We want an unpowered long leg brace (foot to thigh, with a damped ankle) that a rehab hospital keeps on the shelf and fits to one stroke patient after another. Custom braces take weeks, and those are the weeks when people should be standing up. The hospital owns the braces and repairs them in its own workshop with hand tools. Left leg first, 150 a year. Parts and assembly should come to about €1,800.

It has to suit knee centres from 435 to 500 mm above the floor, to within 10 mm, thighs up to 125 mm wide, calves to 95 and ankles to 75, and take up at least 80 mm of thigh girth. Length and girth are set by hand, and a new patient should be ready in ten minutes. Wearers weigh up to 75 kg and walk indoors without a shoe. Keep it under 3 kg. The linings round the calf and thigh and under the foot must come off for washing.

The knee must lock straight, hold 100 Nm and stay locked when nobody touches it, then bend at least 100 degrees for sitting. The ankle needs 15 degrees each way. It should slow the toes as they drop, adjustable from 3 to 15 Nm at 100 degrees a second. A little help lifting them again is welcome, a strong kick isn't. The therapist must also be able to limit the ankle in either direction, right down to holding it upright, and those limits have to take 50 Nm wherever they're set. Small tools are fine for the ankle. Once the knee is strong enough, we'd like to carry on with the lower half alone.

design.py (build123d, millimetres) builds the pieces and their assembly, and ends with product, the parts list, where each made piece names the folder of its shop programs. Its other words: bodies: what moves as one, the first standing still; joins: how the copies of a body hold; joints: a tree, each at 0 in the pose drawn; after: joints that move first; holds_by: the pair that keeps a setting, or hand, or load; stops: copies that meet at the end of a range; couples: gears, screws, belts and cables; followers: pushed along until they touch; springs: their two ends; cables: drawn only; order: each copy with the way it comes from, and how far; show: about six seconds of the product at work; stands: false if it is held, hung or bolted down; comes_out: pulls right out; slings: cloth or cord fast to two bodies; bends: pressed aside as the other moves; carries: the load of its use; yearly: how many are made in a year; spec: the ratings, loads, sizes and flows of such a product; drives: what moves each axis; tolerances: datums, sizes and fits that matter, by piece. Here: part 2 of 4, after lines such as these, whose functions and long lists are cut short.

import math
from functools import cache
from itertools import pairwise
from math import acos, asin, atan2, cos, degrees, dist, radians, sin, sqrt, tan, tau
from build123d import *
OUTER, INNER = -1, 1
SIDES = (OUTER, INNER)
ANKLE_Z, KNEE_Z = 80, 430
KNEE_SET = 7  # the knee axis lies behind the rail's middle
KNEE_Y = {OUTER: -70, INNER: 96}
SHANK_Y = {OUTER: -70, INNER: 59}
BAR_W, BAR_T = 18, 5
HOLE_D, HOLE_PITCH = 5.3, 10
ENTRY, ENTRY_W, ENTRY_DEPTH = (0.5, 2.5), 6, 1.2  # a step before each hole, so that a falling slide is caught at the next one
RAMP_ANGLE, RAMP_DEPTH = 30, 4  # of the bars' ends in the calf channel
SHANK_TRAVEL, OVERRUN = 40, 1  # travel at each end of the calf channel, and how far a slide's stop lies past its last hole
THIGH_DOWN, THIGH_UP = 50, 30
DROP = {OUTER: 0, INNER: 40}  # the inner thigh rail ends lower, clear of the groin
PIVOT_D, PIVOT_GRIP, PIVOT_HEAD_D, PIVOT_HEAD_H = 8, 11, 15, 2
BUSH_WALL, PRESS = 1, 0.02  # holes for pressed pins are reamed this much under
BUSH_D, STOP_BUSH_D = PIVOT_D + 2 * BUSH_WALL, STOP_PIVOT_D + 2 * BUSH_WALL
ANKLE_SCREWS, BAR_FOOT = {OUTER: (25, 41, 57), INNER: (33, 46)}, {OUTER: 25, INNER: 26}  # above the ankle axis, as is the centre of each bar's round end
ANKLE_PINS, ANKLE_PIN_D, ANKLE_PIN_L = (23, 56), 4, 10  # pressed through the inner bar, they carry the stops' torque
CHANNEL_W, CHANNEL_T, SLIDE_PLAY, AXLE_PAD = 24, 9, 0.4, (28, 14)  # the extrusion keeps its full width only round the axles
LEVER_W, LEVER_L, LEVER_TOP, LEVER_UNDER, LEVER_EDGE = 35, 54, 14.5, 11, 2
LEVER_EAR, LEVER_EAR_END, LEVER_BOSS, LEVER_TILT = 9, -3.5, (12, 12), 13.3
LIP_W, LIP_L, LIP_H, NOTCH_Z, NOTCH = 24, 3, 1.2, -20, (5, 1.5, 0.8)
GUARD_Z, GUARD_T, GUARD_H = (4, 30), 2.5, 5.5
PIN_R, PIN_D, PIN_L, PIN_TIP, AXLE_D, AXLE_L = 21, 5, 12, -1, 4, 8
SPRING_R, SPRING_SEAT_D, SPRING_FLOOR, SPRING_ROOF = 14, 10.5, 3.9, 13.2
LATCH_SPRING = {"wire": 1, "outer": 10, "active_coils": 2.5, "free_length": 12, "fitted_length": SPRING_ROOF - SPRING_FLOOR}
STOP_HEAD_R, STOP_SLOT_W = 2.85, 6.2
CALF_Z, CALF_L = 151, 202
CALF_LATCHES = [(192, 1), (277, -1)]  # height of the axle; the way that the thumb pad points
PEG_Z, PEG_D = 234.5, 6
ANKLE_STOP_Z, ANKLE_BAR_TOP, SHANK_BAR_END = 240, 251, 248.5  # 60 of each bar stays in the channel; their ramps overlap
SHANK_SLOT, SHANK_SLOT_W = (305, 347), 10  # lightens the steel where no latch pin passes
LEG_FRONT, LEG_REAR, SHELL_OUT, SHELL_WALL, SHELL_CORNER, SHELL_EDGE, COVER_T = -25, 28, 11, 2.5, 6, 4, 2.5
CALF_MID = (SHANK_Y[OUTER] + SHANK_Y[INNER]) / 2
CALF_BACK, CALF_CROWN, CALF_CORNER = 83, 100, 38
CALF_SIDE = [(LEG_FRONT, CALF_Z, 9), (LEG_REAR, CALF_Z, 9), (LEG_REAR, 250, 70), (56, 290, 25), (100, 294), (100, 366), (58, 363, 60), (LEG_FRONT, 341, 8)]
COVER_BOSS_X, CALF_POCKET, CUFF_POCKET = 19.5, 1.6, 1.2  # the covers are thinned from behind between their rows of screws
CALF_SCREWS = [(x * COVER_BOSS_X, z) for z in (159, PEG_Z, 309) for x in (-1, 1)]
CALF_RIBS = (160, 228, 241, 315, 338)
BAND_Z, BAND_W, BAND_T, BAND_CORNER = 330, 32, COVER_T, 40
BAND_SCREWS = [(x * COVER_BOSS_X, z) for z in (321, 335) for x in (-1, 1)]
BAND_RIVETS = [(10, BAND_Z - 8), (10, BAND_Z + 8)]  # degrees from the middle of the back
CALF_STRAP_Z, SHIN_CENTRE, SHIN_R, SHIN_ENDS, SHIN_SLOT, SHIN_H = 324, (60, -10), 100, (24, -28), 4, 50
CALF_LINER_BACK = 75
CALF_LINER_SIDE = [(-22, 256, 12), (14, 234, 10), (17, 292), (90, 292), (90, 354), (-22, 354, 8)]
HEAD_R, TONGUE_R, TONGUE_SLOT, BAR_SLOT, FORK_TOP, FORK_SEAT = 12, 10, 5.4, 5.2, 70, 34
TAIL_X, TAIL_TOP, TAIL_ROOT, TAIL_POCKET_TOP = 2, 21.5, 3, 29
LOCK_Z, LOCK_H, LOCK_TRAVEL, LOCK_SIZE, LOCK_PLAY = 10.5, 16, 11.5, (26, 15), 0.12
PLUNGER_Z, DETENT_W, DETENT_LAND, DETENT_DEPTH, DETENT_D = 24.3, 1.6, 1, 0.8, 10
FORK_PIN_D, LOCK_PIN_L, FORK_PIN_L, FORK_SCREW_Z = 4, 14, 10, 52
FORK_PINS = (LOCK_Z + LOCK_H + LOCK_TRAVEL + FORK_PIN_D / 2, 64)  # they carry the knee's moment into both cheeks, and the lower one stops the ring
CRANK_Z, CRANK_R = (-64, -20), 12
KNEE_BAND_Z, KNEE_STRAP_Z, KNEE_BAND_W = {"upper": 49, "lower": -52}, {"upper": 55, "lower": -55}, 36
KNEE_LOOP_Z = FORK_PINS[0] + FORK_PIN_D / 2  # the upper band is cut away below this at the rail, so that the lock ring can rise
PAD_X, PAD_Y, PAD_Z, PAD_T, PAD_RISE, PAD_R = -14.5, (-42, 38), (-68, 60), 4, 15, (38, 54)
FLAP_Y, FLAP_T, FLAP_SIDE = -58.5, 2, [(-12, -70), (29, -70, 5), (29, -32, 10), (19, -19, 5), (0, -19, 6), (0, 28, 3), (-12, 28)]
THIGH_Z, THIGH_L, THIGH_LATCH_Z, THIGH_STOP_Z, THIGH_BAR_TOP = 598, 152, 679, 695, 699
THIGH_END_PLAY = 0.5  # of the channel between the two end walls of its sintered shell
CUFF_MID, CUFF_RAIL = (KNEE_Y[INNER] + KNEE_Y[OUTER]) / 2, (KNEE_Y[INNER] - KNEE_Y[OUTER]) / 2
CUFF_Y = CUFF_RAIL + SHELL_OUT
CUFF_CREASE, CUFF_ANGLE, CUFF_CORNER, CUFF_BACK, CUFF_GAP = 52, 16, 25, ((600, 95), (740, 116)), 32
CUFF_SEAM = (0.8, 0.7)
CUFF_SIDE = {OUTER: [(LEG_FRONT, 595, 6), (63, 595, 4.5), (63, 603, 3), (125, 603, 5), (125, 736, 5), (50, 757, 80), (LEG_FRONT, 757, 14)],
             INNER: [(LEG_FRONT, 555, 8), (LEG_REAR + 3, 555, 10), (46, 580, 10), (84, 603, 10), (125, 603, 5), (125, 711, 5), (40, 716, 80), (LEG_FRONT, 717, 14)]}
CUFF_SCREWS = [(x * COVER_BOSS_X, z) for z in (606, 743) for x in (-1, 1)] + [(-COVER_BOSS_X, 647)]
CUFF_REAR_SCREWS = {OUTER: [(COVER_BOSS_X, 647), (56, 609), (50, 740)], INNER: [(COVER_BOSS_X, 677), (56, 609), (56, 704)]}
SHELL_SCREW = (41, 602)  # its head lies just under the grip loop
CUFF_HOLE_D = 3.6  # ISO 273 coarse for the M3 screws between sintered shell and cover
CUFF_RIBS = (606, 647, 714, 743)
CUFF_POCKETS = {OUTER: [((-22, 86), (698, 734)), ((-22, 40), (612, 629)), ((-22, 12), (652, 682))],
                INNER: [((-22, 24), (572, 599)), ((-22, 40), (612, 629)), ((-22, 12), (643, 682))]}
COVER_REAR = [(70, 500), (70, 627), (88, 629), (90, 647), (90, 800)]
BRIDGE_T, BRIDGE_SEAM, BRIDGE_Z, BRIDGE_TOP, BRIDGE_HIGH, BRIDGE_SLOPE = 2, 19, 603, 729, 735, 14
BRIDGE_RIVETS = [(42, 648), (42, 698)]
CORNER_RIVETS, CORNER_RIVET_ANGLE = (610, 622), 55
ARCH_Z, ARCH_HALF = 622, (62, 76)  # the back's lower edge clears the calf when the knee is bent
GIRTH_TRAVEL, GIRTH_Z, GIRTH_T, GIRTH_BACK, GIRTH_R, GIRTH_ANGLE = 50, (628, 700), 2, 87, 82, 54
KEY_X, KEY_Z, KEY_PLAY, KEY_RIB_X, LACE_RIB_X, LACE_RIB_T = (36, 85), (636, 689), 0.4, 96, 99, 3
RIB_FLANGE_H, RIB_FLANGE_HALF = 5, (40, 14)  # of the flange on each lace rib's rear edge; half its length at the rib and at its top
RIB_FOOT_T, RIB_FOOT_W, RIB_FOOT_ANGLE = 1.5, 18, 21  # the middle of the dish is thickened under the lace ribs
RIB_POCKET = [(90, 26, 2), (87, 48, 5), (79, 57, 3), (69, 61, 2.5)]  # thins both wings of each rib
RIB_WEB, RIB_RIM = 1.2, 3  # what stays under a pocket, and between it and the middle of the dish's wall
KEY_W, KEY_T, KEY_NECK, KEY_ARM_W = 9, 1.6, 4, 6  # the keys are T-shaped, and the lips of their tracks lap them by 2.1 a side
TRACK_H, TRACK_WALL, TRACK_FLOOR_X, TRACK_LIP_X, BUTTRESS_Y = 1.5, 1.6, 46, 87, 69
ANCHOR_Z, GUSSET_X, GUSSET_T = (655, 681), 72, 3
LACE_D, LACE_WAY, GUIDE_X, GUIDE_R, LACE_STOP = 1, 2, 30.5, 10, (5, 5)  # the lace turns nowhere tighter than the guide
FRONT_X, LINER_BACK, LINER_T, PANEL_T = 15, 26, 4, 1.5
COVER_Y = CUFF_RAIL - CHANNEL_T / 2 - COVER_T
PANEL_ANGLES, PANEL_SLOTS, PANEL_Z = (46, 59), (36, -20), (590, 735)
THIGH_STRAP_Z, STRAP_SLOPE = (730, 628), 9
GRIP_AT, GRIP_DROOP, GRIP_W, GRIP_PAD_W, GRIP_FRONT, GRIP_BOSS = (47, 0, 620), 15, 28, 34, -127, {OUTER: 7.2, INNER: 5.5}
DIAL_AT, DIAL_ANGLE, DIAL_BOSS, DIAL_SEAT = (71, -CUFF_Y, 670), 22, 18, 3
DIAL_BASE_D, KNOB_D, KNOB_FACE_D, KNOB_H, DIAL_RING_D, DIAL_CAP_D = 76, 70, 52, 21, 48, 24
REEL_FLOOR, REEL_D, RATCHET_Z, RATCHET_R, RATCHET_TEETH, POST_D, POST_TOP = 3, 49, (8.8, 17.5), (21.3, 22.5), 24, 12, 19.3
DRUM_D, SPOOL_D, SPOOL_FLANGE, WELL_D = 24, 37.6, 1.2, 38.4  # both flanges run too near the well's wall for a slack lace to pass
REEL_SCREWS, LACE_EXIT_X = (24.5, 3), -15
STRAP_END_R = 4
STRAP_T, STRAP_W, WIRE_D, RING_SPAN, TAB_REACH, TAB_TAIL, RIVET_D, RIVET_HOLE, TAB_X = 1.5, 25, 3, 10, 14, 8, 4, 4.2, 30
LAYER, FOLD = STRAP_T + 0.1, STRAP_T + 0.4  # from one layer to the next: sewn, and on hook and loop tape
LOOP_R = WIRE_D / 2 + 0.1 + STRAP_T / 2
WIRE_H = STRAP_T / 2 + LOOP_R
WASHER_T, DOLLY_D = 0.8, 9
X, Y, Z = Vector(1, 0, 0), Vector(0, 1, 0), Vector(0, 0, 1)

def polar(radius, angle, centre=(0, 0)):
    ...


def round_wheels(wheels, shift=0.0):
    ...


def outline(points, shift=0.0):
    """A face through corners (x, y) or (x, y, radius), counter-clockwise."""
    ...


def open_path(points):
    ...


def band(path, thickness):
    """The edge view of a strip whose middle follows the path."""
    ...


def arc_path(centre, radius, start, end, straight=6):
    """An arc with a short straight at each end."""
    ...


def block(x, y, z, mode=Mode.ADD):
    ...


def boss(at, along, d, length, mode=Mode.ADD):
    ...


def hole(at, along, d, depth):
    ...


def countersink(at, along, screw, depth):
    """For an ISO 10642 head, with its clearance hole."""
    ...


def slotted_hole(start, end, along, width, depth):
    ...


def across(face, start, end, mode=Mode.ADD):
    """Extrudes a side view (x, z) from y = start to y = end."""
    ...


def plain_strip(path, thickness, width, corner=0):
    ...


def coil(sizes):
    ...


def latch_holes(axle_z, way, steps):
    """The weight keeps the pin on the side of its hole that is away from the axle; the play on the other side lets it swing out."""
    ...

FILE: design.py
def latch_seats(heights, way, face, inward):
    """Cuts a row of latch holes into the bar's face at that y, each with its step on the side that the pin comes from as the slide falls."""
    for z in heights:
        hole((0, face, z), inward * Y, HOLE_D, BAR_T)
        slotted_hole(*((0, face, z + way * s) for s in ENTRY), inward * Y, ENTRY_W, ENTRY_DEPTH)


def ramp(end, way, face, inward):
    """Bevels the bar's face at that y down to its end, which points that way along z."""
    corners = [(face, end - way * RAMP_DEPTH / tan(radians(RAMP_ANGLE))), (face + inward * RAMP_DEPTH, end), (face, end)]
    extrude(Plane.YZ * outline(corners), amount=BAR_W, both=True, mode=Mode.SUBTRACT)


ANKLE_HOLES = [z - ANKLE_Z for z in latch_holes(*CALF_LATCHES[0], range(SHANK_TRAVEL // HOLE_PITCH + 1))]


def ankle_bar_outline(side):
    top = ANKLE_BAR_TOP - ANKLE_Z
    return round_wheels([(0, BAR_FOOT[side], BAR_W / 2), (BAR_W / 2 - 2, top - 2, 2), (2 - BAR_W / 2, top - 2, 2)])


def ankle_bar(side):
    """Origin on the ankle axis; the face toward -y looks away from the leg."""
    with BuildPart() as bar:
        across(ankle_bar_outline(side), -BAR_T / 2, BAR_T / 2)
        for z in ANKLE_SCREWS[side]:
            countersink((0, -BAR_T / 2, z), Y, 4, BAR_T)
        for z in ANKLE_PINS if side == INNER else ():
            hole((0, -BAR_T, z), Y, ANKLE_PIN_D - PRESS, 2 * BAR_T)
        latch_seats(ANKLE_HOLES, 1, -BAR_T / 2, 1)
        hole((0, -BAR_T, ANKLE_STOP_Z - ANKLE_Z), Y, 3, 2 * BAR_T)  # M3
        ramp(ANKLE_BAR_TOP - ANKLE_Z, 1, BAR_T / 2, -1)
    return bar.part


def make_outer_ankle_bar():
    return ankle_bar(OUTER)


def make_inner_ankle_bar():
    return ankle_bar(INNER)


# ---------------------------------------------------------------- slides and latches
STOP_SLACK = STOP_SLOT_W / 2 - STOP_HEAD_R
CHANNELS = {"calf": {"length": CALF_L, "latches": [(z - CALF_Z, way) for z, way in CALF_LATCHES], "pegs": [PEG_Z - CALF_Z],
                     "slot": (ANKLE_STOP_Z - CALF_Z - SHANK_TRAVEL - OVERRUN + STOP_SLACK, ANKLE_STOP_Z - CALF_Z + OVERRUN - STOP_SLACK)},
            "thigh": {"length": THIGH_L, "latches": [(THIGH_LATCH_Z - THIGH_Z, 1)], "pegs": [],
                      "slot": (THIGH_STOP_Z - THIGH_Z - THIGH_UP - OVERRUN + STOP_SLACK, THIGH_STOP_Z - THIGH_Z + THIGH_DOWN + OVERRUN - STOP_SLACK)}}
PIN_WAY_D = 8


def channel(length, latches, pegs, slot):
    """Origin in the middle of the lower end; the latches sit on the face toward -y."""
    with BuildPart() as rail:
        with BuildSketch():
            Rectangle(CHANNEL_W, CHANNEL_T)
            Rectangle(BAR_W + SLIDE_PLAY, BAR_T + SLIDE_PLAY, mode=Mode.SUBTRACT)
        extrude(amount=length)
        for z, way in latches:
            for side in SIDES:
                block((side * CHANNEL_W / 2, side * AXLE_PAD[0] / 2), (-CHANNEL_T / 2, CHANNEL_T / 2), (z - AXLE_PAD[1] / 2, z + AXLE_PAD[1] / 2))
            hole((0, 0, z - way * PIN_R), -Y, PIN_WAY_D, CHANNEL_T)
            hole((0, -SPRING_FLOOR, z + way * SPRING_R), -Y, SPRING_SEAT_D, CHANNEL_T)
            hole((-CHANNEL_W, 0, z), X, AXLE_D - PRESS, 2 * CHANNEL_W)
        for z in pegs:
            hole((0, 0, z), -Y, PEG_D, CHANNEL_T)
        with BuildSketch(Plane.XZ):
            SlotCenterPoint((0, sum(slot) / 2), (0, slot[1]), STOP_SLOT_W)
        extrude(amount=-CHANNEL_T, mode=Mode.SUBTRACT)
    return rail.part


def make_calf_channel():
    return channel(**CHANNELS["calf"])


def make_thigh_channel():
    return channel(**CHANNELS["thigh"])


EAR_X, LIP_Z = AXLE_PAD[0] / 2 + 0.3, LEVER_L / 2 - LEVER_EDGE - 0.3 - LIP_L / 2
PIN_REAM, PIN_DRILL = PIN_TIP + PIN_L + 0.5, PIN_TIP + PIN_L + 1.1


def lever_outline():
    return outline([(x * LEVER_W / 2, z * LEVER_L / 2, 3) for x, z in ((-1, -1), (1, -1), (1, 1), (-1, 1))])


def lip_outline():
    return outline([(x * LIP_W / 2, LIP_Z + z * LIP_L / 2, 1) for x, z in ((-1, -1), (1, -1), (1, 1), (-1, 1))])


def make_latch_lever():
    """A rocker on stub axles in the bar's middle plane, so that load on the pin can't lift it. The thumb pad points to +z."""
    with BuildPart() as lever:
        across(lever_outline(), -LEVER_TOP, -LEVER_UNDER)
        fillet(lever.faces().sort_by(Axis.Y)[0].edges(), LEVER_EDGE)
        across(lip_outline(), -LEVER_TOP - LIP_H, -LEVER_TOP)
        for way in SIDES:
            block((way * EAR_X, way * LEVER_W / 2), (-LEVER_UNDER, -LEVER_EAR_END), (-LEVER_EAR / 2, LEVER_EAR / 2))
            slotted_hole(*((way * x, -LEVER_TOP, NOTCH_Z) for x in (LEVER_W / 2 - NOTCH[0], LEVER_W)), Y, *NOTCH[1:])
        block((-LEVER_BOSS[0] / 2, LEVER_BOSS[0] / 2), (-LEVER_UNDER, -CHANNEL_T / 2), (-LEVER_L / 2, LEVER_BOSS[1] - LEVER_L / 2))
        hole((-LEVER_W, 0, 0), X, AXLE_D + 0.05, 2 * LEVER_W)
        hole((0, 0, -PIN_R), -Y, PIN_D - PRESS, PIN_REAM)
        hole((0, 0, -PIN_R), -Y, PIN_D - 0.2, PIN_DRILL)
        hole((0, 0, SPRING_R), -Y, SPRING_SEAT_D, SPRING_ROOF)
    return lever.part


def make_latch_spring():
    return coil(LATCH_SPRING)


def lever_window(z, way):
    return Pos(0, z + way * 1.2) * outline([(x * (LEVER_W / 2 + 0.5), h * (LEVER_L / 2 + 1.8), 3) for x, h in ((-1, -1), (1, -1), (1, 1), (-1, 1))])


def trough_fittings(side, ribs, screws, latches):
    """Ribs that cradle a channel, bosses for the cover's inserts, and the levers' windows with a stop behind each stub axle. Origin on the rail."""
    floor, rim, beside = SHELL_WALL - SHELL_OUT, CHANNEL_T / 2, LEVER_W / 2 + 0.5
    for z in ribs:
        block((LEG_FRONT + 2, LEG_REAR - 2), (floor - 0.5, rim), (z - 1, z + 1))
        block((-CHANNEL_W / 2 - 0.25, CHANNEL_W / 2 + 0.25), (-rim, rim), (z - 1, z + 1), Mode.SUBTRACT)
    for x, z in screws:
        boss((x, floor - 0.5, z), Y, 8, rim - floor + 0.5)
        hole((x, rim, z), -Y, 4, 8)
    for z, way in latches:
        across(lever_window(z, way), -SHELL_OUT - 1, rim, Mode.SUBTRACT)
        for x in SIDES:
            block((x * beside, x * (beside + 2)), (floor - 0.5, AXLE_D / 2), (z - AXLE_D / 2, z + AXLE_D / 2))
            if side == INNER:  # ribs beside the thumb pad keep the other leg and the grip loop off it
                low, high = sorted(z + way * s for s in GUARD_Z)
                guard = outline([(1 - SHELL_OUT, low), (1 - SHELL_OUT, high), (-SHELL_OUT - GUARD_H, high - GUARD_H, 4), (-SHELL_OUT - GUARD_H, low + GUARD_H, 4)])
                extrude(Plane.YZ.offset(x * (beside + 0.3)) * guard, amount=GUARD_T, dir=x * X)


def hand(side):
    """Pieces are drawn for the outer side, and mirrored for the inner."""
    if side == INNER:
        mirror(about=Plane.XZ, mode=Mode.REPLACE)


# ---------------------------------------------------------------- calf
CALF_HALF = CALF_MID - SHANK_Y[OUTER]
CALF_CENTRE = (CALF_BACK - CALF_CROWN, CALF_HALF)


def calf_plan(inset):
    y = CALF_CORNER - SHELL_OUT
    x = CALF_CENTRE[0] + sqrt((CALF_CROWN - CALF_CORNER) ** 2 - (CALF_HALF - y) ** 2) + 0.05
    front = (LEG_FRONT + SHELL_CORNER, SHELL_CORNER - SHELL_OUT, SHELL_CORNER)
    return round_wheels([front, (x, y, CALF_CORNER), (*CALF_CENTRE, CALF_CROWN), (front[0], 160, SHELL_CORNER)], -inset)


def calf_shell(side):
    """A trough round the channel, which flows into half of the calf band. Origin on the floor under the rail."""
    rim = CHANNEL_T / 2
    with BuildPart() as inside:
        extrude(calf_plan(SHELL_WALL), amount=400)
        block((LEG_FRONT, LEG_REAR), (-SHELL_OUT, rim), (0, 400), Mode.SUBTRACT)
        block((LEG_FRONT + SHELL_WALL, LEG_REAR - 2), (SHELL_WALL - SHELL_OUT, rim), (CALF_Z + 2, CALF_RIBS[-1]))
        block((-CHANNEL_W / 2 - 0.25, CHANNEL_W / 2 + 0.25), (-rim, rim), (0, 400))
        block((LEG_FRONT - 1, LEG_REAR), (rim, 200), (0, 400))
    with BuildPart() as shell:
        across(outline(CALF_SIDE), -SHELL_OUT - 0.2, CALF_HALF - 0.2)
        fillet(shell.faces().sort_by(Axis.Y)[0].edges(), SHELL_EDGE)
        extrude(calf_plan(0), amount=400, mode=Mode.INTERSECT)
        add(inside.part, mode=Mode.SUBTRACT)
        well = (CALF_LATCHES[0][0] + LEVER_L / 2, CALF_LATCHES[1][0] - LEVER_L / 2)
        block((-AXLE_PAD[0] / 2 - 1, AXLE_PAD[0] / 2 + 1), (-SHELL_OUT + 1, -rim), well)
        trough_fittings(side, CALF_RIBS, CALF_SCREWS + BAND_SCREWS, CALF_LATCHES)
        block((-AXLE_PAD[0] / 2, AXLE_PAD[0] / 2), (-SHELL_OUT - 1, -rim - 2.5), well, Mode.SUBTRACT)  # thumb well
        boss((0, -rim, PEG_Z), Y, PEG_D - 0.3, 1.5)
        hole((TAB_X, -SHELL_OUT, CALF_STRAP_Z), Y, RIVET_HOLE, SHELL_WALL)
        hole((TAB_X, SHELL_WALL - SHELL_OUT, CALF_STRAP_Z), Y, DOLLY_D, SHELL_OUT + rim)
        for angle, z in BAND_RIVETS:
            hole((*polar(CALF_CROWN + 1, -angle, CALF_CENTRE), z), (*polar(-1, -angle), 0), RIVET_HOLE, 5)
        hand(side)
    return shell.part


def make_outer_calf_shell():
    return calf_shell(OUTER)


def make_inner_calf_shell():
    return calf_shell(INNER)


def cover_pocket(x, z, depth):
    block(x, (CHANNEL_T / 2, CHANNEL_T / 2 + depth), z, Mode.SUBTRACT)


def calf_cover(side):
    with BuildPart() as cover:
        across(outline(CALF_SIDE), CHANNEL_T / 2, CHANNEL_T / 2 + COVER_T)
        block((LEG_REAR, 120), (0, 20), (0, 400), Mode.SUBTRACT)
        block((-50, 50), (0, 20), (BAND_Z - BAND_W / 2 - 0.3, 400), Mode.SUBTRACT)
        chamfer(cover.faces().sort_by(Axis.Y)[-1].edges(), 1)
        for low, high in pairwise(z for _, z in CALF_SCREWS[::2]):
            cover_pocket((LEG_FRONT + 3, LEG_REAR - 3), (low + 6, high - 6), CALF_POCKET)
        for x, z in CALF_SCREWS:
            countersink((x, CHANNEL_T / 2 + COVER_T, z), -Y, 3, COVER_T)
        hand(side)
    return cover.part


def make_outer_calf_cover():
    return calf_cover(OUTER)


def make_inner_calf_cover():
    return calf_cover(INNER)


CALF_COVER_Y = CALF_HALF - CHANNEL_T / 2 - COVER_T
BAND_R, BAND_Y = CALF_CROWN - SHELL_WALL - BAND_T / 2 - 0.02, CALF_COVER_Y + BAND_T / 2
BAND_BEND_X = CALF_CENTRE[0] + sqrt((BAND_R - BAND_CORNER + 0.06) ** 2 - (BAND_Y - BAND_CORNER) ** 2)
BAND_PATH = [(LEG_FRONT + 0.5, -BAND_Y, 0), (BAND_BEND_X, BAND_CORNER - BAND_Y, BAND_CORNER), (CALF_CENTRE[0], 0, BAND_R), (BAND_BEND_X, BAND_Y - BAND_CORNER, BAND_CORNER),
             (LEG_FRONT + 0.5, BAND_Y, 0)]


def band_screw(side, x, z):
    return Vector(x, side * CALF_COVER_Y, z - BAND_Z)


def make_calf_band():
    """The aluminium hoop from rail to rail. Each end lies on its channel, which four screws clamp between it and the shell."""
    with BuildPart() as strip:
        add(plain_strip(BAND_PATH, BAND_T, BAND_W, 4))
        for side in SIDES:
            for angle, z in BAND_RIVETS:
                hole((*polar(BAND_R - 2, side * angle, (CALF_CENTRE[0], 0)), z - BAND_Z), (*polar(1, side * angle), 0), RIVET_HOLE, 4)
            for x, z in BAND_SCREWS:
                countersink(band_screw(side, x, z), side * Y, 3, BAND_T)
        hole(band_screw(INNER, TAB_X, CALF_STRAP_Z) - Y, Y, DOLLY_D, 5)  # a dolly reaches the calf strap's rivet through it
    return strip.part


CALF_LINER_R = CALF_COVER_Y - LINER_T / 2
CALF_LINER_PATH = [(-22, -CALF_LINER_R, 0), (CALF_LINER_BACK - LINER_T / 2 - CALF_LINER_R, 0, CALF_LINER_R), (-22, CALF_LINER_R, 0)]


def make_calf_liner():
    with BuildPart() as liner:
        extrude(band(CALF_LINER_PATH, LINER_T), amount=400)
        across(outline(CALF_LINER_SIDE), -70, 70, Mode.INTERSECT)
    return liner.part


def front_point(centre, radius, angle):
    """angle: from straight ahead toward the inner side."""
    return polar(radius, 180 - angle, centre)


def through_slot(centre, radius, angle, outward):
    """The two bends of a strap that passes through a slot in a panel of that middle radius."""
    half, step = degrees(4 / radius), (PANEL_T + STRAP_T) / 2
    under = (*front_point(centre, radius - step + 3.05, angle + (half if outward else -half)), -3)
    over = (*front_point(centre, radius + step - 2.95, angle - (half if outward else -half)), 3)
    return [under, over] if outward else [over, under]


def strap_path(centre, radius, inner_y, outer_y, way_in, slot):
    """From the inner shell's rivet behind a front panel, out through its slot, through the ring on the outer shell, and back on itself."""
    step, corner, x = (PANEL_T + STRAP_T) / 2, SHELL_CORNER + STRAP_T / 2, LEG_FRONT + SHELL_CORNER
    return [(TAB_X + TAB_TAIL, inner_y + STRAP_T / 2, 0), (x, inner_y - SHELL_CORNER, corner), *way_in, (*centre, radius - step), *through_slot(centre, radius, slot, True),
            (*centre, radius + step), (x, outer_y + SHELL_CORNER, corner), (TAB_X - TAB_REACH - RING_SPAN, outer_y - WIRE_H, -LOOP_R),
            (x, outer_y + SHELL_CORNER, -corner - FOLD), (*centre, -radius - step - FOLD),
            (*front_point(centre, radius + step + FOLD + 0.1, slot - degrees(4 / radius)), 0)]


CALF_FACE = {side: SHANK_Y[side] + side * SHELL_OUT for side in SIDES}
CALF_STRAP_PATH = strap_path(SHIN_CENTRE, SHIN_R, CALF_FACE[INNER], CALF_FACE[OUTER], [(*front_point(SHIN_CENTRE, SHIN_R + 3.05 - (PANEL_T + STRAP_T) / 2, SHIN_ENDS[0] + 0.5), -3)], SHIN_SLOT)
SHIN_PATH = arc_path(SHIN_CENTRE, SHIN_R, 180 - SHIN_ENDS[0], 180 - SHIN_ENDS[1], 9)


def make_calf_strap():
    with BuildPart() as strap:
        add(plain_strip(CALF_STRAP_PATH, STRAP_T, STRAP_W, STRAP_END_R))
        hole((TAB_X, CALF_FACE[INNER] - 1, 0), Y, RIVET_HOLE, 4)
    return strap.part


def slot_tool(centre, radius, angle, z):
    plane = Plane((*front_point(centre, radius - 5, angle), z), x_dir=(*polar(1, 270 - angle), 0), z_dir=(*polar(1, 180 - angle), 0))
    return plane * outline([(x * 4, h * (STRAP_W / 2 + 2.5), 1.5) for x, h in ((-1, -1), (1, -1), (1, 1), (-1, 1))])


def make_shin_plate():
    with BuildPart() as plate:
        add(plain_strip(SHIN_PATH, PANEL_T, SHIN_H, 8))
        extrude(slot_tool(SHIN_CENTRE, SHIN_R, SHIN_SLOT, 0), amount=10, mode=Mode.SUBTRACT)
    return plate.part


# ---------------------------------------------------------------- knee
FORK_CROTCH = TONGUE_R + TAIL_ROOT + 0.3


def fork_outline():
    half = BAR_W / 2
    shoulder = KNEE_SET + sqrt(HEAD_R**2 - LOCK_Z**2)
    return round_wheels([(10 - half, 8, 10), (KNEE_SET, 0, HEAD_R), (shoulder + 0.01, LOCK_Z, 0), (half + 1.5, LOCK_Z + 1.5, -1.5),
                         (half - 1, FORK_TOP - 1, 1), (1 - half, FORK_TOP - 1, 1)])


def tail_pocket():
    """Seen from the front: (y, z)."""
    return outline([(-TONGUE_SLOT / 2, 0), (TONGUE_SLOT / 2, 0), (TONGUE_SLOT / 2, TAIL_POCKET_TOP, 2.2), (-TONGUE_SLOT / 2, TAIL_POCKET_TOP, 2.2)])


def make_knee_fork():
    """Origin on the rail's middle at the height of the knee axis. The floor of the tail's pocket stops the knee when straight."""
    with BuildPart() as fork:
        across(fork_outline(), -PIVOT_GRIP / 2, PIVOT_GRIP / 2)
        for slot, z in ((TONGUE_SLOT, (-20, FORK_CROTCH)), (BAR_SLOT, (FORK_SEAT, FORK_TOP))):
            block((-20, 30), (-slot / 2, slot / 2), z, Mode.SUBTRACT)
        extrude(Plane.YZ.offset(TAIL_X) * tail_pocket(), amount=-15, mode=Mode.SUBTRACT)
        hole((KNEE_SET, -10, 0), Y, PIVOT_D, 20)
        hole((0, 0, PLUNGER_Z), X, 4, 15)  # M4
        for z in FORK_PINS:
            hole((0, -10, z), Y, FORK_PIN_D - PRESS, 20)
        countersink((0, -PIVOT_GRIP / 2, FORK_SCREW_Z), Y, 5, PIVOT_GRIP / 2)
        hole((0, 0, FORK_SCREW_Z), Y, 5.1, 10)
    return fork.part


LOCK_BORE = (BAR_W + LOCK_PLAY, PIVOT_GRIP + 0.2)
DETENT_X = LOCK_BORE[0] / 2 + DETENT_DEPTH - DETENT_D / 2
DETENTS = [(z - DETENT_W / 2, z + DETENT_W / 2) for z in (PLUNGER_Z - LOCK_Z - LOCK_TRAVEL, PLUNGER_Z - LOCK_Z)]
LOCK_FREE = (DETENTS[0][1] + DETENT_LAND, DETENTS[1][0] - DETENT_LAND)


def make_lock_ring():
    """The fork's ball clicks into a groove when it is up and when it is down. Between the two the ball runs free, so the ring falls over the tail by its weight."""
    with BuildPart() as ring:
        with BuildSketch():
            RectangleRounded(*LOCK_SIZE, 2)
        extrude(amount=LOCK_H)
        with BuildSketch():
            Rectangle(*LOCK_BORE)
        extrude(amount=LOCK_H, mode=Mode.SUBTRACT)
        with BuildSketch():  # the mouth clears the fork's neck and draws the tail in
            RectangleRounded(LOCK_BORE[0] + 2, LOCK_BORE[1] + 2, 1.2)
        extrude(amount=1, taper=45, mode=Mode.SUBTRACT)
        for low, high in (*DETENTS, LOCK_FREE):
            hole((DETENT_X, 0, low), Z, DETENT_D, high - low)
    return ring.part


SHANK_HOLES = [z - KNEE_Z for z in latch_holes(*CALF_LATCHES[1], range(0, -SHANK_TRAVEL // HOLE_PITCH - 1, -1))]
SHANK_STOP = CALF_Z + CALF_L + STOP_HEAD_R + OVERRUN - KNEE_Z
CRANK = SHANK_Y[INNER] - KNEE_Y[INNER]
CRANK_PATH = open_path([(CRANK, SHANK_BAR_END - KNEE_Z), (CRANK, CRANK_Z[0], CRANK_R + BAR_T / 2), (0, CRANK_Z[1], CRANK_R + BAR_T / 2), (0, TAIL_TOP)])


def tongue_outline():
    half, end = BAR_W / 2, SHANK_BAR_END - KNEE_Z
    taper = [(half - 4, end + 2, 2), (half - 8, end + 9, 8)]
    return round_wheels([*((-x, z, r) for x, z, r in taper[::-1]), *taper, (half + 4, -13, -4), (KNEE_SET, 0, TONGUE_R),
                         (TAIL_X + TAIL_ROOT, TONGUE_R + TAIL_ROOT, -TAIL_ROOT), (TAIL_X - 1, TAIL_TOP - 1, 1), (2 - half, TAIL_TOP - 2, 2)])


def shank_face(side):
    """y of the face that looks away from the leg, where the bar slides."""
    return CRANK * (side == INNER) + side * BAR_T / 2


def shank_bar(side):
    """The knee's steel tongue and the bar that slides in the calf channel, in one. The inner one is cranked.
    Its ramp lifts the latch pin as it goes in, so it can't stand on the pin: it runs on to the first hole."""
    face = shank_face(side)
    with BuildPart() as bar:
        if side == INNER:
            extrude(Plane.YZ * band(CRANK_PATH, BAR_T), amount=30, both=True)
            across(tongue_outline(), -50, 50, Mode.INTERSECT)
        else:
            across(tongue_outline(), -BAR_T / 2, BAR_T / 2)
        hole((KNEE_SET, -BAR_T, 0), Y, BUSH_D, 2 * BAR_T)
        hole((0, face, SHANK_STOP), -side * Y, 3, BAR_T)  # M3
        slotted_hole(*((0, face, z - way * SHANK_SLOT_W / 2 - KNEE_Z) for way, z in zip(SIDES, SHANK_SLOT)), -side * Y, SHANK_SLOT_W, BAR_T)
        latch_seats(SHANK_HOLES, -1, face, -side)
        ramp(SHANK_BAR_END - KNEE_Z, -1, face, -side)
    return bar.part


def make_outer_shank_bar():
    return shank_bar(OUTER)


def make_inner_shank_bar():
    return shank_bar(INNER)


def thigh_holes(side):
    return [z - DROP[side] - KNEE_Z for z in latch_holes(THIGH_LATCH_Z, 1, range(-THIGH_DOWN // HOLE_PITCH, THIGH_UP // HOLE_PITCH + 1))]


def thigh_bar_outline(side):
    top = THIGH_BAR_TOP - DROP[side] - KNEE_Z
    return outline([(-BAR_W / 2, FORK_SEAT), (BAR_W / 2, FORK_SEAT), (BAR_W / 2, top, 2), (-BAR_W / 2, top, 2)])


def thigh_bar(side):
    with BuildPart() as bar:
        across(thigh_bar_outline(side), -BAR_T / 2, BAR_T / 2)
        for d, z in (*((FORK_PIN_D - PRESS, z) for z in FORK_PINS), (5, FORK_SCREW_Z), (3, THIGH_STOP_Z - DROP[side] - KNEE_Z)):  # pins, M5, M3
            hole((0, -BAR_T, z), Y, d, 2 * BAR_T)
        countersink((0, 0.2 - PIVOT_GRIP / 2, FORK_SCREW_Z), Y, 5, 1)
        latch_seats(thigh_holes(side), 1, side * BAR_T / 2, -side)
    return bar.part


def make_outer_thigh_bar():
    return thigh_bar(OUTER)


def make_inner_thigh_bar():
    return thigh_bar(INNER)


def pad_form(inset):
    """The kneecap's dome on its flange, inset from the front face. z points ahead, x up the leg."""
    rise, (along, wide) = PAD_RISE, PAD_R
    with BuildPart() as form:
        with BuildSketch(Plane.YZ):
            with Locations((0, rise - wide)):
                Circle(wide - inset)
            split(bisect_by=Plane.XZ.offset(-(rise - along + 1)), keep=Keep.BOTTOM)
        revolve(axis=Axis((0, 0, rise - along), Y), revolution_arc=360)
        split(bisect_by=Plane.XY.offset(-inset - 1))
        block((-100, 100), (-100, 100), (-inset - 12, -inset))
        fillet(form.faces().filter_by(Axis.Z).sort_by(Axis.Z)[-1].inner_wires()[0].edges(), 3 + inset)
    return form.part


PAD_SIZE = (PAD_Z[1] - PAD_Z[0], PAD_Y[1] - PAD_Y[0])


def make_knee_pad():
    with BuildPart() as pad:
        add(pad_form(0))
        add(pad_form(PAD_T), mode=Mode.SUBTRACT)
        Box(*PAD_SIZE, 2 * PAD_RISE + 2, mode=Mode.INTERSECT)
    return pad.part


BAND_X = PAD_X - STRAP_T / 2
TIGHT = 1.5 * STRAP_T
KNEE_TAB_Y = -22

HUG = BAR_W / 2 + STRAP_T / 2
PAD_BACK = PAD_X + PAD_T + STRAP_T / 2
BAND_END, STRAP_START, STRAP_X = (BAND_X, PAD_Y[1] + 6), (BAND_X + STRAP_T, PAD_Y[1] + 0.5), BAND_X - STRAP_T


def beside(side, half):
    """y of a strap's middle on the leg's side of a rail, and on the far side."""
    return (KNEE_Y[side] + way * side * (half + STRAP_T / 2) for way in (-1, 1))


def knee_band_path(level):
    """Across the pad, tight round the outer rail, and sewn to the pad's back. The upper loop lies above the lock ring's stop pin, which keeps it off the ring."""
    near, far = beside(OUTER, (PIVOT_GRIP if level == "upper" else BAR_T) / 2)
    return open_path([BAND_END, (BAND_X, near + 12, 4), (-HUG, near + 4, 4), (-HUG, far, TIGHT), (HUG, far, TIGHT), (HUG, near, TIGHT), (LAYER - HUG, near, TIGHT),
                      (LAYER - HUG, near + 7, 6), (PAD_BACK, near + 14, 6), (PAD_BACK, PAD_Y[0] + 12)])


def knee_strap_path(level):
    """From the band's back round the inner rail, through the ring, and back on itself."""
    if level == "upper":
        near, far = beside(INNER, PIVOT_GRIP / 2)
        loop = [(STRAP_START[0], near - 14, 4), (LAYER - HUG, near - 6, 4), (LAYER - HUG, near, TIGHT), (HUG, near, TIGHT), (HUG, far, TIGHT),
                (-HUG, far, TIGHT), (-HUG, near - 4, 4), (STRAP_X, near - 14, 4)]
    else:
        near, far = SHANK_Y[INNER] - 4, SHANK_Y[INNER] + 23
        loop = [(STRAP_START[0], near, TIGHT), (HUG, near, TIGHT), (HUG, far, TIGHT), (STRAP_X, far, 3)]
    way = open_path([STRAP_START, *loop, (STRAP_X, 0)])[:-1]
    return [*way, (STRAP_X - LOOP_R, KNEE_TAB_Y + TAB_REACH + RING_SPAN, -LOOP_R), (STRAP_X - 2 * LOOP_R + 6, far - 2, -6), (STRAP_X + 2, far + 18, 0)]


FLAP_X = PAD_BACK + (STRAP_T + FLAP_T) / 2
FLAP_PATH = open_path([(FLAP_X, PAD_Y[0] + 8), (FLAP_X, FLAP_Y, 5), (FLAP_SIDE[1][0], FLAP_Y)])


def make_knee_flap():
    """It lies between the knee and the outer hinge, and keeps clothes out of it."""
    with BuildPart() as flap:
        extrude(band(FLAP_PATH, FLAP_T), amount=100, both=True)
        across(outline(FLAP_SIDE), -70, 0, Mode.INTERSECT)
    return flap.part


def make_upper_knee_band():
    edge, loop = -KNEE_BAND_W / 2, KNEE_LOOP_Z - KNEE_BAND_Z["upper"]
    with BuildPart() as strip:
        add(plain_strip(knee_band_path("upper"), STRAP_T, KNEE_BAND_W))
        relief = outline([(KNEE_Y[OUTER] - 10, edge), (PAD_Y[0] + 8, edge), (PAD_Y[0] - 4, loop, 6), (KNEE_Y[OUTER] - 10, loop)])
        extrude(Plane.YZ * relief, amount=30, both=True, mode=Mode.SUBTRACT)
    return strip.part


def make_lower_knee_band():
    return plain_strip(knee_band_path("lower"), STRAP_T, KNEE_BAND_W)


def make_upper_knee_strap():
    return plain_strip(knee_strap_path("upper"), STRAP_T, STRAP_W, STRAP_END_R)


def make_lower_knee_strap():
    return plain_strip(knee_strap_path("lower"), STRAP_T, STRAP_W, STRAP_END_R)


# ---------------------------------------------------------------- thigh cuff
DIAL = Plane(DIAL_AT, x_dir=(*polar(1, DIAL_ANGLE), 0), z_dir=(*polar(1, DIAL_ANGLE - 90), 0))
BACK_LEAN = (CUFF_BACK[1][1] - CUFF_BACK[0][1]) / (CUFF_BACK[1][0] - CUFF_BACK[0][0])
BACK_NORMAL = Vector(1, 0, -BACK_LEAN).normalized()


def cuff_back(z):
    return CUFF_BACK[0][1] + BACK_LEAN * (z - CUFF_BACK[0][0])


def cuff_corner(z):
    return CUFF_Y - (cuff_back(z) - CUFF_CREASE) * tan(radians(CUFF_ANGLE))


def cuff_plan(z, inset):
    half = [(LEG_FRONT, -CUFF_Y, SHELL_CORNER), (CUFF_CREASE, -CUFF_Y, 20), (cuff_back(z), -cuff_corner(z), CUFF_CORNER)]
    return Pos(0, 0, z) * outline(half + [(x, -y, r) for x, y, r in half[::-1]], -inset)


@cache
def cuff_form(inset):
    """The cuff as a solid, which narrows toward the knee."""
    return Solid.make_loft([cuff_plan(z, inset).outer_wire() for z in (550, 765)], ruled=True)


def cuff_screws(side):
    return [(x, z - DROP[side]) for x, z in CUFF_SCREWS] + CUFF_REAR_SCREWS[side]


def thigh_rivet_z(side, z):
    return z - (side == INNER) * 2 * (CUFF_Y + STRAP_T / 2) * tan(radians(STRAP_SLOPE))


def rim_plane():
    return Plane((0, 0, BRIDGE_TOP), z_dir=(0, *polar(1, 90 - BRIDGE_SLOPE)))


def reel_screws():
    return [polar(REEL_SCREWS[0], 90 + 360 / REEL_SCREWS[1] * k) for k in range(REEL_SCREWS[1])]


def bridge_rivets(side):
    """Each one's place on the cuff's outside and the way out: two at the back and two on the corner."""
    x, y = polar(1, side * CORNER_RIVET_ANGLE)
    corner = lambda z: (cuff_back(z) - CUFF_CORNER, side * (cuff_corner(z) - CUFF_CORNER * tan(radians(45 - CUFF_ANGLE / 2))))
    outward = Vector(x, y, BACK_LEAN * (abs(y) * tan(radians(CUFF_ANGLE)) - x)).normalized()
    return [*((Vector(cuff_back(z), side * beside, z), BACK_NORMAL) for beside, z in BRIDGE_RIVETS),
            *((Vector(*polar(CUFF_CORNER, side * CORNER_RIVET_ANGLE, corner(z)), z), outward) for z in CORNER_RIVETS)]


def cut_arch():
    low, high = ARCH_HALF[1], ARCH_HALF[0]
    arch = outline([(-low, BRIDGE_Z - 1), (low, BRIDGE_Z - 1), (high, ARCH_Z, 12), (-high, ARCH_Z, 12)])
    extrude(Plane.YZ.offset(CUFF_CREASE) * arch, amount=80, dir=X, mode=Mode.SUBTRACT)


LACE_Y, LACE_R = COVER_Y + COVER_T + 1.5, (DRUM_D + LACE_D) / 2
LACE_HIGH, SPOOL_Z = DIAL_AT[2] + LACE_R, (REEL_FLOOR + 0.3, RATCHET_Z[0] - 0.1)
LACE_Z, LUG_X, LUG_H = LACE_HIGH - 2 * GUIDE_R, GUIDE_X + GIRTH_TRAVEL + 0.5, LACE_WAY + 2 * LACE_RIB_T
LUG_WAY, ANCHOR_NOSE = LUG_H + 1.2, LACE_Y - LACE_STOP[0] / 2 - 0.2
LACE_EXIT = [(*tuple(DIAL.from_local_coords((x, 0, sum(SPOOL_Z) / 2 - r)))[:2], -r) for x, r in ((LACE_EXIT_X + 5, 0), (LACE_EXIT_X, GUIDE_R))]
LACE_EXIT += [(GUIDE_X + 0.5, -LACE_Y - GUIDE_R, GUIDE_R), (GUIDE_X, -LACE_Y, 0)]


def lace_way():
    """From the drum's tangent through the reel's floor and the cuff's wall, in two wide bends."""
    return Pos(0, 0, LACE_HIGH - LACE_WAY / 2) * band(LACE_EXIT, LACE_WAY)


def lace_guide():
    """Open grooves, which the cover closes, turn the lace back toward the girth plate. Their block is tied to the ribs below and above it."""
    wall, rim = SHELL_WALL - CUFF_Y - 0.5, -COVER_Y - COVER_T
    hub, horn = (GUIDE_X, LACE_Z + GUIDE_R), Pos(*LACE_EXIT[2][:2]) * Face(Wire.make_circle(GUIDE_R - LACE_WAY / 2))
    block((LEVER_W / 2, GUIDE_X), (wall, rim), (CUFF_RIBS[1] - 1, LACE_HIGH + 2.5))
    block((LEVER_W / 2, LEVER_W / 2 + GUSSET_T), (wall, rim), (LACE_HIGH, CUFF_RIBS[2]))
    block((GUIDE_X, GUIDE_X + 15), (wall, rim), (LACE_HIGH - 2.5, LACE_HIGH + 2.5))
    turn = Pos(hub) * (Face(Wire.make_circle(GUIDE_R + LACE_WAY / 2)) - Face(Wire.make_circle(GUIDE_R - LACE_WAY / 2)))
    across(turn & outline([(0, 600), (GUIDE_X, 600), (GUIDE_X, 700), (0, 700)]), -LACE_Y - LACE_WAY / 2, rim, Mode.SUBTRACT)
    bend = outline([(GUIDE_X, wall + 2), (GUIDE_X + 16, wall + 2), (GUIDE_X + 16, rim), (GUIDE_X, rim)]) - horn
    for face in (Pos(0, 0, LACE_HIGH - LACE_WAY / 2) * bend, lace_way()):
        extrude(face, amount=LACE_WAY, dir=Z, mode=Mode.SUBTRACT)


def lace_anchor():
    """A block that is one with the rib and the screw's boss above it. The lace passes through it to its stop sleeve, which lies in a socket.
    Gussets on both sides of the girth plate's lug, and a low one under it, lead the pull back into the wall."""
    wall, rim, seat = SHELL_WALL - CUFF_Y - 0.5, -COVER_Y - COVER_T, GUIDE_X - LACE_STOP[1]
    block((LEVER_W / 2 + 0.5, GUIDE_X), (wall, rim), ANCHOR_Z)
    block((seat, GUIDE_X), (rim, -ANCHOR_NOSE), (LACE_Z - LUG_H / 2, LACE_Z + LUG_H / 2))
    foot = (GUSSET_X, wall + (GUSSET_X - CUFF_CREASE) * tan(radians(CUFF_ANGLE)))
    for z, top in ((LACE_Z - LUG_WAY / 2 - GUSSET_T, rim), (LACE_Z - GUSSET_T / 2, -LACE_Y - 2.2), (LACE_Z + LUG_WAY / 2, rim)):
        extrude(Pos(0, 0, z) * outline([(GUIDE_X, wall), (CUFF_CREASE, wall), foot, (GUIDE_X + 8, top), (GUIDE_X, top)]), amount=GUSSET_T, dir=Z)
    slotted_hole(*((seat, y, LACE_Z) for y in (-LACE_Y, -COVER_Y)), -X, LACE_STOP[0] + 0.4, LACE_STOP[1] + 0.4)
    hole((seat, -LACE_Y, LACE_Z), X, LACE_D + 0.6, LACE_STOP[1])


def buttresses(side):
    """The girth plate's arms rest on these when the lace is slack. On the outer side they reach into the dial's boss."""
    with BuildPart() as room:
        add(cuff_form(SHELL_WALL - 1))
        if side == OUTER:
            boss(DIAL.offset(-1).origin, -DIAL.z_dir, DIAL_BASE_D - 2, DIAL_BOSS)
    with BuildPart() as ribs:
        for z in KEY_Z:
            block((KEY_X[1], 130), (-CUFF_Y, -BUTTRESS_Y), (z - KEY_NECK / 2, z + KEY_NECK / 2))
        add(room.part, mode=Mode.INTERSECT)
    return ribs.part


def thigh_shell(side):
    """A trough round the channel, with the cuff's wall as far as the bridge. Origin on the floor under the rail."""
    rail, rim, drop = Pos(0, -CUFF_RAIL, 0), CHANNEL_T / 2 - CUFF_RAIL, DROP[side]
    hollow, stops = outline(CUFF_SIDE[side], -2), buttresses(side)
    with BuildPart() as inside:
        across(hollow, -CUFF_Y, rim)
        block((LEG_FRONT - 1, 130), (rim, 0), (500, 800))
        add(cuff_form(SHELL_WALL), mode=Mode.INTERSECT)
        block((LEG_FRONT - 1, 60), (rim, 0), (500, 800))
    with BuildPart() as skin:
        across(outline(CUFF_SIDE[side]), -CUFF_Y - 0.2, -CUFF_GAP)
        fillet(skin.faces().sort_by(Axis.Y)[0].edges(), SHELL_EDGE)
        add(cuff_form(0), mode=Mode.INTERSECT)
        if side == OUTER:
            block((CUFF_CREASE - CUFF_SEAM[0] / 2, CUFF_CREASE + CUFF_SEAM[0] / 2), (-CUFF_Y - 1, CUFF_SEAM[1] - CUFF_Y), (500, 800), Mode.SUBTRACT)
            boss(DIAL.origin, -DIAL.z_dir, DIAL_BASE_D, DIAL_BOSS)
        add(inside.part, mode=Mode.SUBTRACT)
        cut_arch()
        if side == OUTER:
            extrude(Plane.YZ.offset(60) * outline([(rim + 2, BRIDGE_TOP - (rim + 2) * tan(radians(BRIDGE_SLOPE))), (0, BRIDGE_TOP), (0, 800), (rim + 2, 800)]),
                    amount=80, mode=Mode.SUBTRACT)
            with BuildSketch(DIAL.offset(-DIAL_SEAT)) as hollow_boss:  # a rib stays for the lace's way
                Circle(DIAL_BASE_D / 2 - SHELL_WALL)
                with Locations((0, LACE_R)):
                    Rectangle(DIAL_BASE_D, 3 * LACE_WAY, mode=Mode.SUBTRACT)
            extrude(hollow_boss.sketch, amount=DIAL_BOSS, dir=-DIAL.z_dir, mode=Mode.SUBTRACT)
            for x, y in reel_screws():
                hole(DIAL.from_local_coords((x, y, 0)), -DIAL.z_dir, 3.4, DIAL_SEAT)
            hole((SHELL_SCREW[0], -CUFF_Y, SHELL_SCREW[1]), Y, CUFF_HOLE_D, SHELL_WALL)
            lace_guide()
        else:
            lace_anchor()
        add(stops)
        grip = Vector(GRIP_AT[0], SHELL_WALL - CUFF_Y, GRIP_AT[2])
        boss(grip - 1.5 * Y, -Y, 14, GRIP_BOSS[side] + 1)
        boss(grip - 0.1 * Y, Y, 22, 3.6)  # a collar inside spreads the grip loop's pull over the wall
        hole(grip, Y, DOLLY_D, 4)
        for x, z in (*((TAB_X, thigh_rivet_z(side, z)) for z in THIGH_STRAP_Z), (GRIP_AT[0], GRIP_AT[2])):
            hole((x, SHELL_WALL - CUFF_Y + 1, z), -Y, RIVET_HOLE, 20)
        for at, outward in bridge_rivets(OUTER):
            hole(at + outward, -outward, RIVET_HOLE, 6)
            hole(at - (SHELL_WALL - 0.15) * outward, -outward, 7.6, 2)
    with BuildPart() as shell:
        add(rail.inverse() * skin.part)
        block((-CHANNEL_W / 2 - 2, CHANNEL_W / 2 + 2), (SHELL_WALL - SHELL_OUT - 0.5, CHANNEL_T / 2), (THIGH_Z - drop - 2, THIGH_Z - drop))
        block((-CHANNEL_W / 2 - 2, CHANNEL_W / 2 + 2), (SHELL_WALL - SHELL_OUT - 0.5, CHANNEL_T / 2), (THIGH_Z + THIGH_L - drop + THIGH_END_PLAY, THIGH_Z + THIGH_L - drop + 5))
        block((-BAR_W / 2 - 0.5, BAR_W / 2 + 0.5), (-BAR_T / 2 - 0.5, CHANNEL_T), (500, THIGH_Z), Mode.SUBTRACT)
        trough_fittings(side, [z - drop for z in CUFF_RIBS], cuff_screws(side), [(THIGH_LATCH_Z - drop, 1)])
        hand(side)
    return shell.part


def make_outer_thigh_shell():
    return thigh_shell(OUTER)


def make_inner_thigh_shell():
    return thigh_shell(INNER)


def make_rear_bridge():
    with BuildPart() as bridge:
        add(cuff_form(-BRIDGE_T))
        add(cuff_form(0), mode=Mode.SUBTRACT)
        across(outline([(cuff_back(BRIDGE_Z) - BRIDGE_SEAM, BRIDGE_Z, 6), (140, BRIDGE_Z), (140, BRIDGE_HIGH),
                        (cuff_back(BRIDGE_HIGH) - BRIDGE_SEAM, BRIDGE_HIGH, 8)]), -90, 90, Mode.INTERSECT)
        split(bisect_by=rim_plane(), keep=Keep.BOTTOM)
        hole(DIAL.offset(10).origin, -DIAL.z_dir, DIAL_BASE_D + 1, DIAL_BOSS + 10.5)
        cut_arch()
        for side in SIDES:
            for at, outward in bridge_rivets(side):
                hole(at - outward, outward, RIVET_HOLE, 6)
    return bridge.part


ARM_X = LINER_BACK + GIRTH_TRAVEL + 0.5


def thigh_cover(side):
    """Closes the trough and carries the liner. The girth plate's keys slide into its two T-slots from behind, and can leave them no other way."""
    back, face = CHANNEL_T / 2, CHANNEL_T / 2 + COVER_T
    with BuildPart() as cover:
        across(outline(CUFF_SIDE[side]), back, face)
        across(outline([(140, 500), (140, 800), *COVER_REAR[::-1]]), 0, 20, Mode.SUBTRACT)
        for x, z in CUFF_POCKETS[side]:
            cover_pocket(x, z, CUFF_POCKET)
        for z in KEY_Z:
            slot, mouth, front = KEY_W / 2 + KEY_PLAY, KEY_NECK / 2 + KEY_PLAY, KEY_X[0] - GIRTH_TRAVEL - KEY_PLAY
            track = outline([(front - TRACK_WALL - 1, z - slot - TRACK_WALL - 1), (COVER_REAR[2][0], z - slot - TRACK_WALL - 1),
                             (COVER_REAR[2][0], z + slot + TRACK_WALL + 1), (front - TRACK_WALL - 1, z + slot + TRACK_WALL + 1)])
            extrude(Plane.XZ.offset(-face) * track, amount=-TRACK_H, taper=30)
            block((TRACK_FLOOR_X, KEY_X[1] - KEY_PLAY), (back - TRACK_WALL, back), (z - slot - TRACK_WALL, z + slot + TRACK_WALL))
            block((front, 100), (back, back + KEY_T + 2 * KEY_PLAY), (z - slot, z + slot), Mode.SUBTRACT)
            block((ARM_X - GIRTH_TRAVEL, 100), (back, face + TRACK_H), (z - mouth, z + mouth), Mode.SUBTRACT)
            block((TRACK_LIP_X, 100), (back, face + TRACK_H), (z - slot, z + slot), Mode.SUBTRACT)  # behind the lips the slot is open right through
        block((GUIDE_X, 100), (0, 20), (LACE_Z - LUG_WAY / 2, LACE_Z + LUG_WAY / 2), Mode.SUBTRACT)
        if side == INNER:
            block((GUIDE_X - 2 * LACE_STOP[1] - 0.5, GUIDE_X), (back, CUFF_RAIL - ANCHOR_NOSE + 0.2), (LACE_Z - LUG_WAY / 2, LACE_Z + LUG_WAY / 2), Mode.SUBTRACT)
        else:
            post = Vector(SHELL_SCREW[0], SHELL_WALL - SHELL_OUT, SHELL_SCREW[1])
            boss(post, Y, 8, back - post.Y)
            hole(post, Y, 4, 8)
        for x, z in ((GRIP_AT[0], GRIP_AT[2]), *((TAB_X, thigh_rivet_z(side, z)) for z in THIGH_STRAP_Z if side == INNER)):  # a dolly reaches the rivets through these
            hole((x, 0, z), Y, DOLLY_D, 20)
        for x, z in cuff_screws(side):
            countersink((x, face, z), -Y, 3, COVER_T)
            hole((x, face, z), -Y, CUFF_HOLE_D, COVER_T)
        hand(side)
    return cover.part


def make_outer_thigh_cover():
    return thigh_cover(OUTER)


def make_inner_thigh_cover():
    return thigh_cover(INNER)


GIRTH_CENTRE = (GIRTH_BACK - GIRTH_R, 0)
GIRTH_PATH = arc_path(GIRTH_CENTRE, GIRTH_R, -GIRTH_ANGLE, GIRTH_ANGLE)
GIRTH_PAD_PATH = arc_path(GIRTH_CENTRE, GIRTH_R - (GIRTH_T + LINER_T) / 2, -GIRTH_ANGLE - 3, GIRTH_ANGLE + 3, 10)
LUG = (LUG_X, LACE_Y - GUIDE_R)


def girth_rib(corners):
    """Behind the dish from edge to edge. corners: those of the inner half, from the back forward."""
    half = [*corners, polar(GIRTH_R + 0.5, GIRTH_ANGLE - 3, GIRTH_CENTRE)]
    return outline([*half, *((x, -y, *r) for x, y, *r in half[::-1])]) - Pos(GIRTH_CENTRE) * Face(Wire.make_circle(GIRTH_R))


def make_girth_plate():
    """The back of the thigh rests in this ribbed dish. The lace draws it forward, which takes twice its travel off the girth.
    Its padded edges pass inside the liners, and its arms stop behind them."""
    clear, arm_y, key_y, lug_r = COVER_Y - LINER_T - 1, COVER_Y - TRACK_H - KEY_PLAY, COVER_Y + COVER_T - KEY_PLAY, GUIDE_R + 1.5
    with BuildPart() as plate:
        extrude(Pos(0, 0, GIRTH_Z[0]) * band(GIRTH_PATH, GIRTH_T), amount=GIRTH_Z[1] - GIRTH_Z[0])
        for z in KEY_Z:
            rib = girth_rib([(KEY_RIB_X, 50, 20), (KEY_X[1], BUTTRESS_Y - 3), (KEY_X[1], arm_y), (ARM_X, arm_y), (ARM_X, clear)])
            extrude(Pos(0, 0, z - GIRTH_T / 2) * rib, amount=GIRTH_T, dir=Z)
            for side in SIDES:
                key = outline([(KEY_X[0], z - KEY_W / 2, 2), (KEY_X[1], z - KEY_W / 2), (KEY_X[1], z + KEY_W / 2), (KEY_X[0], z + KEY_W / 2, 2)])
                across(key, side * (key_y - KEY_T), side * key_y)
                for width, y in ((KEY_ARM_W, (clear - 6, arm_y)), (KEY_NECK, (arm_y, key_y))):
                    block((ARM_X, KEY_X[1]), (side * y[0], side * y[1]), (z - width / 2, z + width / 2))
        rib = girth_rib([(LACE_RIB_X, 55, 20), (LUG_X + lug_r, LUG[1] + lug_r, lug_r + 2), (LUG_X, LUG[1] + lug_r), (LUG_X, clear)])
        for z in (LACE_Z - LUG_H / 2, LACE_Z + LACE_WAY / 2):
            extrude(Pos(0, 0, z) * rib, amount=LACE_RIB_T, dir=Z)
        foot = band(arc_path(GIRTH_CENTRE, GIRTH_R + RIB_FOOT_T, -RIB_FOOT_ANGLE, RIB_FOOT_ANGLE), GIRTH_T)
        extrude(Pos(0, 0, LACE_Z - RIB_FOOT_W / 2) * foot, amount=RIB_FOOT_W, dir=Z)
        for way in (-1, 1):  # the flanges stand away from the lace's groove, which stays open
            (root, top), z = RIB_FLANGE_HALF, LACE_Z + way * LUG_H / 2
            flange = outline([(-root, z), (root, z), (top, z + way * RIB_FLANGE_H), (-top, z + way * RIB_FLANGE_H)])
            extrude(Plane.YZ.offset(LACE_RIB_X) * flange, amount=LACE_RIB_T, dir=-X)
        for side in SIDES:  # the lace turns round these between the two ribs
            hub = Pos(LUG_X, side * LUG[1]) * Face(Wire.make_circle(GUIDE_R - LACE_D / 2))
            extrude(Pos(0, 0, LACE_Z - LACE_WAY / 2) * (hub & rib), amount=LACE_WAY, dir=Z)
        pocket = round_wheels([*RIB_POCKET, (*GIRTH_CENTRE, -GIRTH_R - RIB_RIM)])
        for way, key_z in zip((-1, 1), KEY_Z):
            for z, thickness in ((LACE_Z + way * LUG_H / 2, LACE_RIB_T), (key_z + way * GIRTH_T / 2, GIRTH_T)):
                for face in (pocket, pocket.mirror(Plane.XZ)):
                    extrude(Pos(0, 0, z) * face, amount=thickness - RIB_WEB, dir=-way * Z, mode=Mode.SUBTRACT)
    return plate.part


def make_girth_pad():
    return plain_strip(GIRTH_PAD_PATH, LINER_T, GIRTH_Z[1] - GIRTH_Z[0] + 4, 4)


FRONT = (FRONT_X, 0)
LINER_TOP = {OUTER: (762, 730), INNER: (716, 708)}
PANEL_R = COVER_Y + STRAP_T + PANEL_T / 2
PANEL_PATH = arc_path(FRONT, PANEL_R, 180 - PANEL_ANGLES[1], 180 + PANEL_ANGLES[1], 24)
THIGH_STRAP_PATH = strap_path(FRONT, PANEL_R, CUFF_Y, -CUFF_Y, through_slot(FRONT, PANEL_R, PANEL_SLOTS[0], False), PANEL_SLOTS[1])


def liner_path(side):
    r = COVER_Y - LINER_T / 2
    return [(LINER_BACK, side * r, 0), (*FRONT, side * r), (*front_point(FRONT, r + 0.2, side * 2), 0)]


def thigh_liner(side):
    """A flap that wraps the front of the thigh under the panel; its top falls toward the front."""
    high, low = LINER_TOP[side]
    with BuildPart() as liner:
        extrude(Pos(0, 0, 598) * band(liner_path(side), LINER_T), amount=high - 598)
        ribs = []
        for k in range(7):
            z = low + (high + 0.5 - low) * (1 - (1 - k / 6) ** 2)
            ribs.append(Plane((*FRONT, 0), x_dir=(*polar(1, 180 - side * 13 * k), 0),
                              z_dir=(*polar(1, 90 - side * 13 * k), 0)) * outline([(COVER_Y - 15, z), (COVER_Y + 10, z), (COVER_Y + 10, 780), (COVER_Y - 15, 780)]))
        loft(ribs, mode=Mode.SUBTRACT)
    return liner.part


def make_outer_thigh_liner():
    return thigh_liner(OUTER)


def make_inner_thigh_liner():
    return thigh_liner(INNER)


def strap_z(z, y):
    return z - (y + CUFF_Y + STRAP_T / 2) * tan(radians(STRAP_SLOPE))


def sloping(bottom, top):
    """A front view (y, z) between two lines that fall toward the inner side; their heights at y = 0."""
    fall = 100 * tan(radians(STRAP_SLOPE))
    return Plane.YZ * outline([(-100, bottom + fall), (100, bottom - fall), (100, top - fall), (-100, top + fall)])


def make_thigh_panel():
    with BuildPart() as panel:
        extrude(Pos(0, 0, 500) * band(PANEL_PATH, PANEL_T), amount=300)
        extrude(sloping(*PANEL_Z), amount=-100, mode=Mode.INTERSECT)
        for side in SIDES:  # it narrows toward the knee
            low, high = (Vector(*front_point(FRONT, PANEL_R, side * angle), z) for angle, z in zip(PANEL_ANGLES, (PANEL_Z[0] - 15, PANEL_Z[1] + 15)))
            edge = Plane(low, z_dir=(high - low).cross(Vector(*polar(side, 180 - side * PANEL_ANGLES[0]), 0)))
            split(bisect_by=edge, keep=Keep.TOP)
        fillet([e for e in panel.edges().filter_by(GeomType.LINE) if e.length < 1.5 * PANEL_T], 8)
        for z in THIGH_STRAP_Z:
            for angle in PANEL_SLOTS:
                extrude(slot_tool(FRONT, PANEL_R, angle, strap_z(z, front_point(FRONT, PANEL_R, angle)[1])), amount=10, mode=Mode.SUBTRACT)
    return panel.part


def make_thigh_strap():
    """z = 0 at the ring."""
    with BuildPart() as strap:
        extrude(band(THIGH_STRAP_PATH, STRAP_T), amount=60, both=True)
        extrude(sloping(strap_z(-STRAP_W / 2, 0), strap_z(STRAP_W / 2, 0)), amount=100, both=True, mode=Mode.INTERSECT)
        fillet([e for e in strap.edges().filter_by(GeomType.LINE) if abs(e.length - STRAP_T) < 0.1], STRAP_END_R)
        hole((TAB_X, CUFF_Y - 1, thigh_rivet_z(INNER, 0)), Y, RIVET_HOLE, 4)
    return strap.part
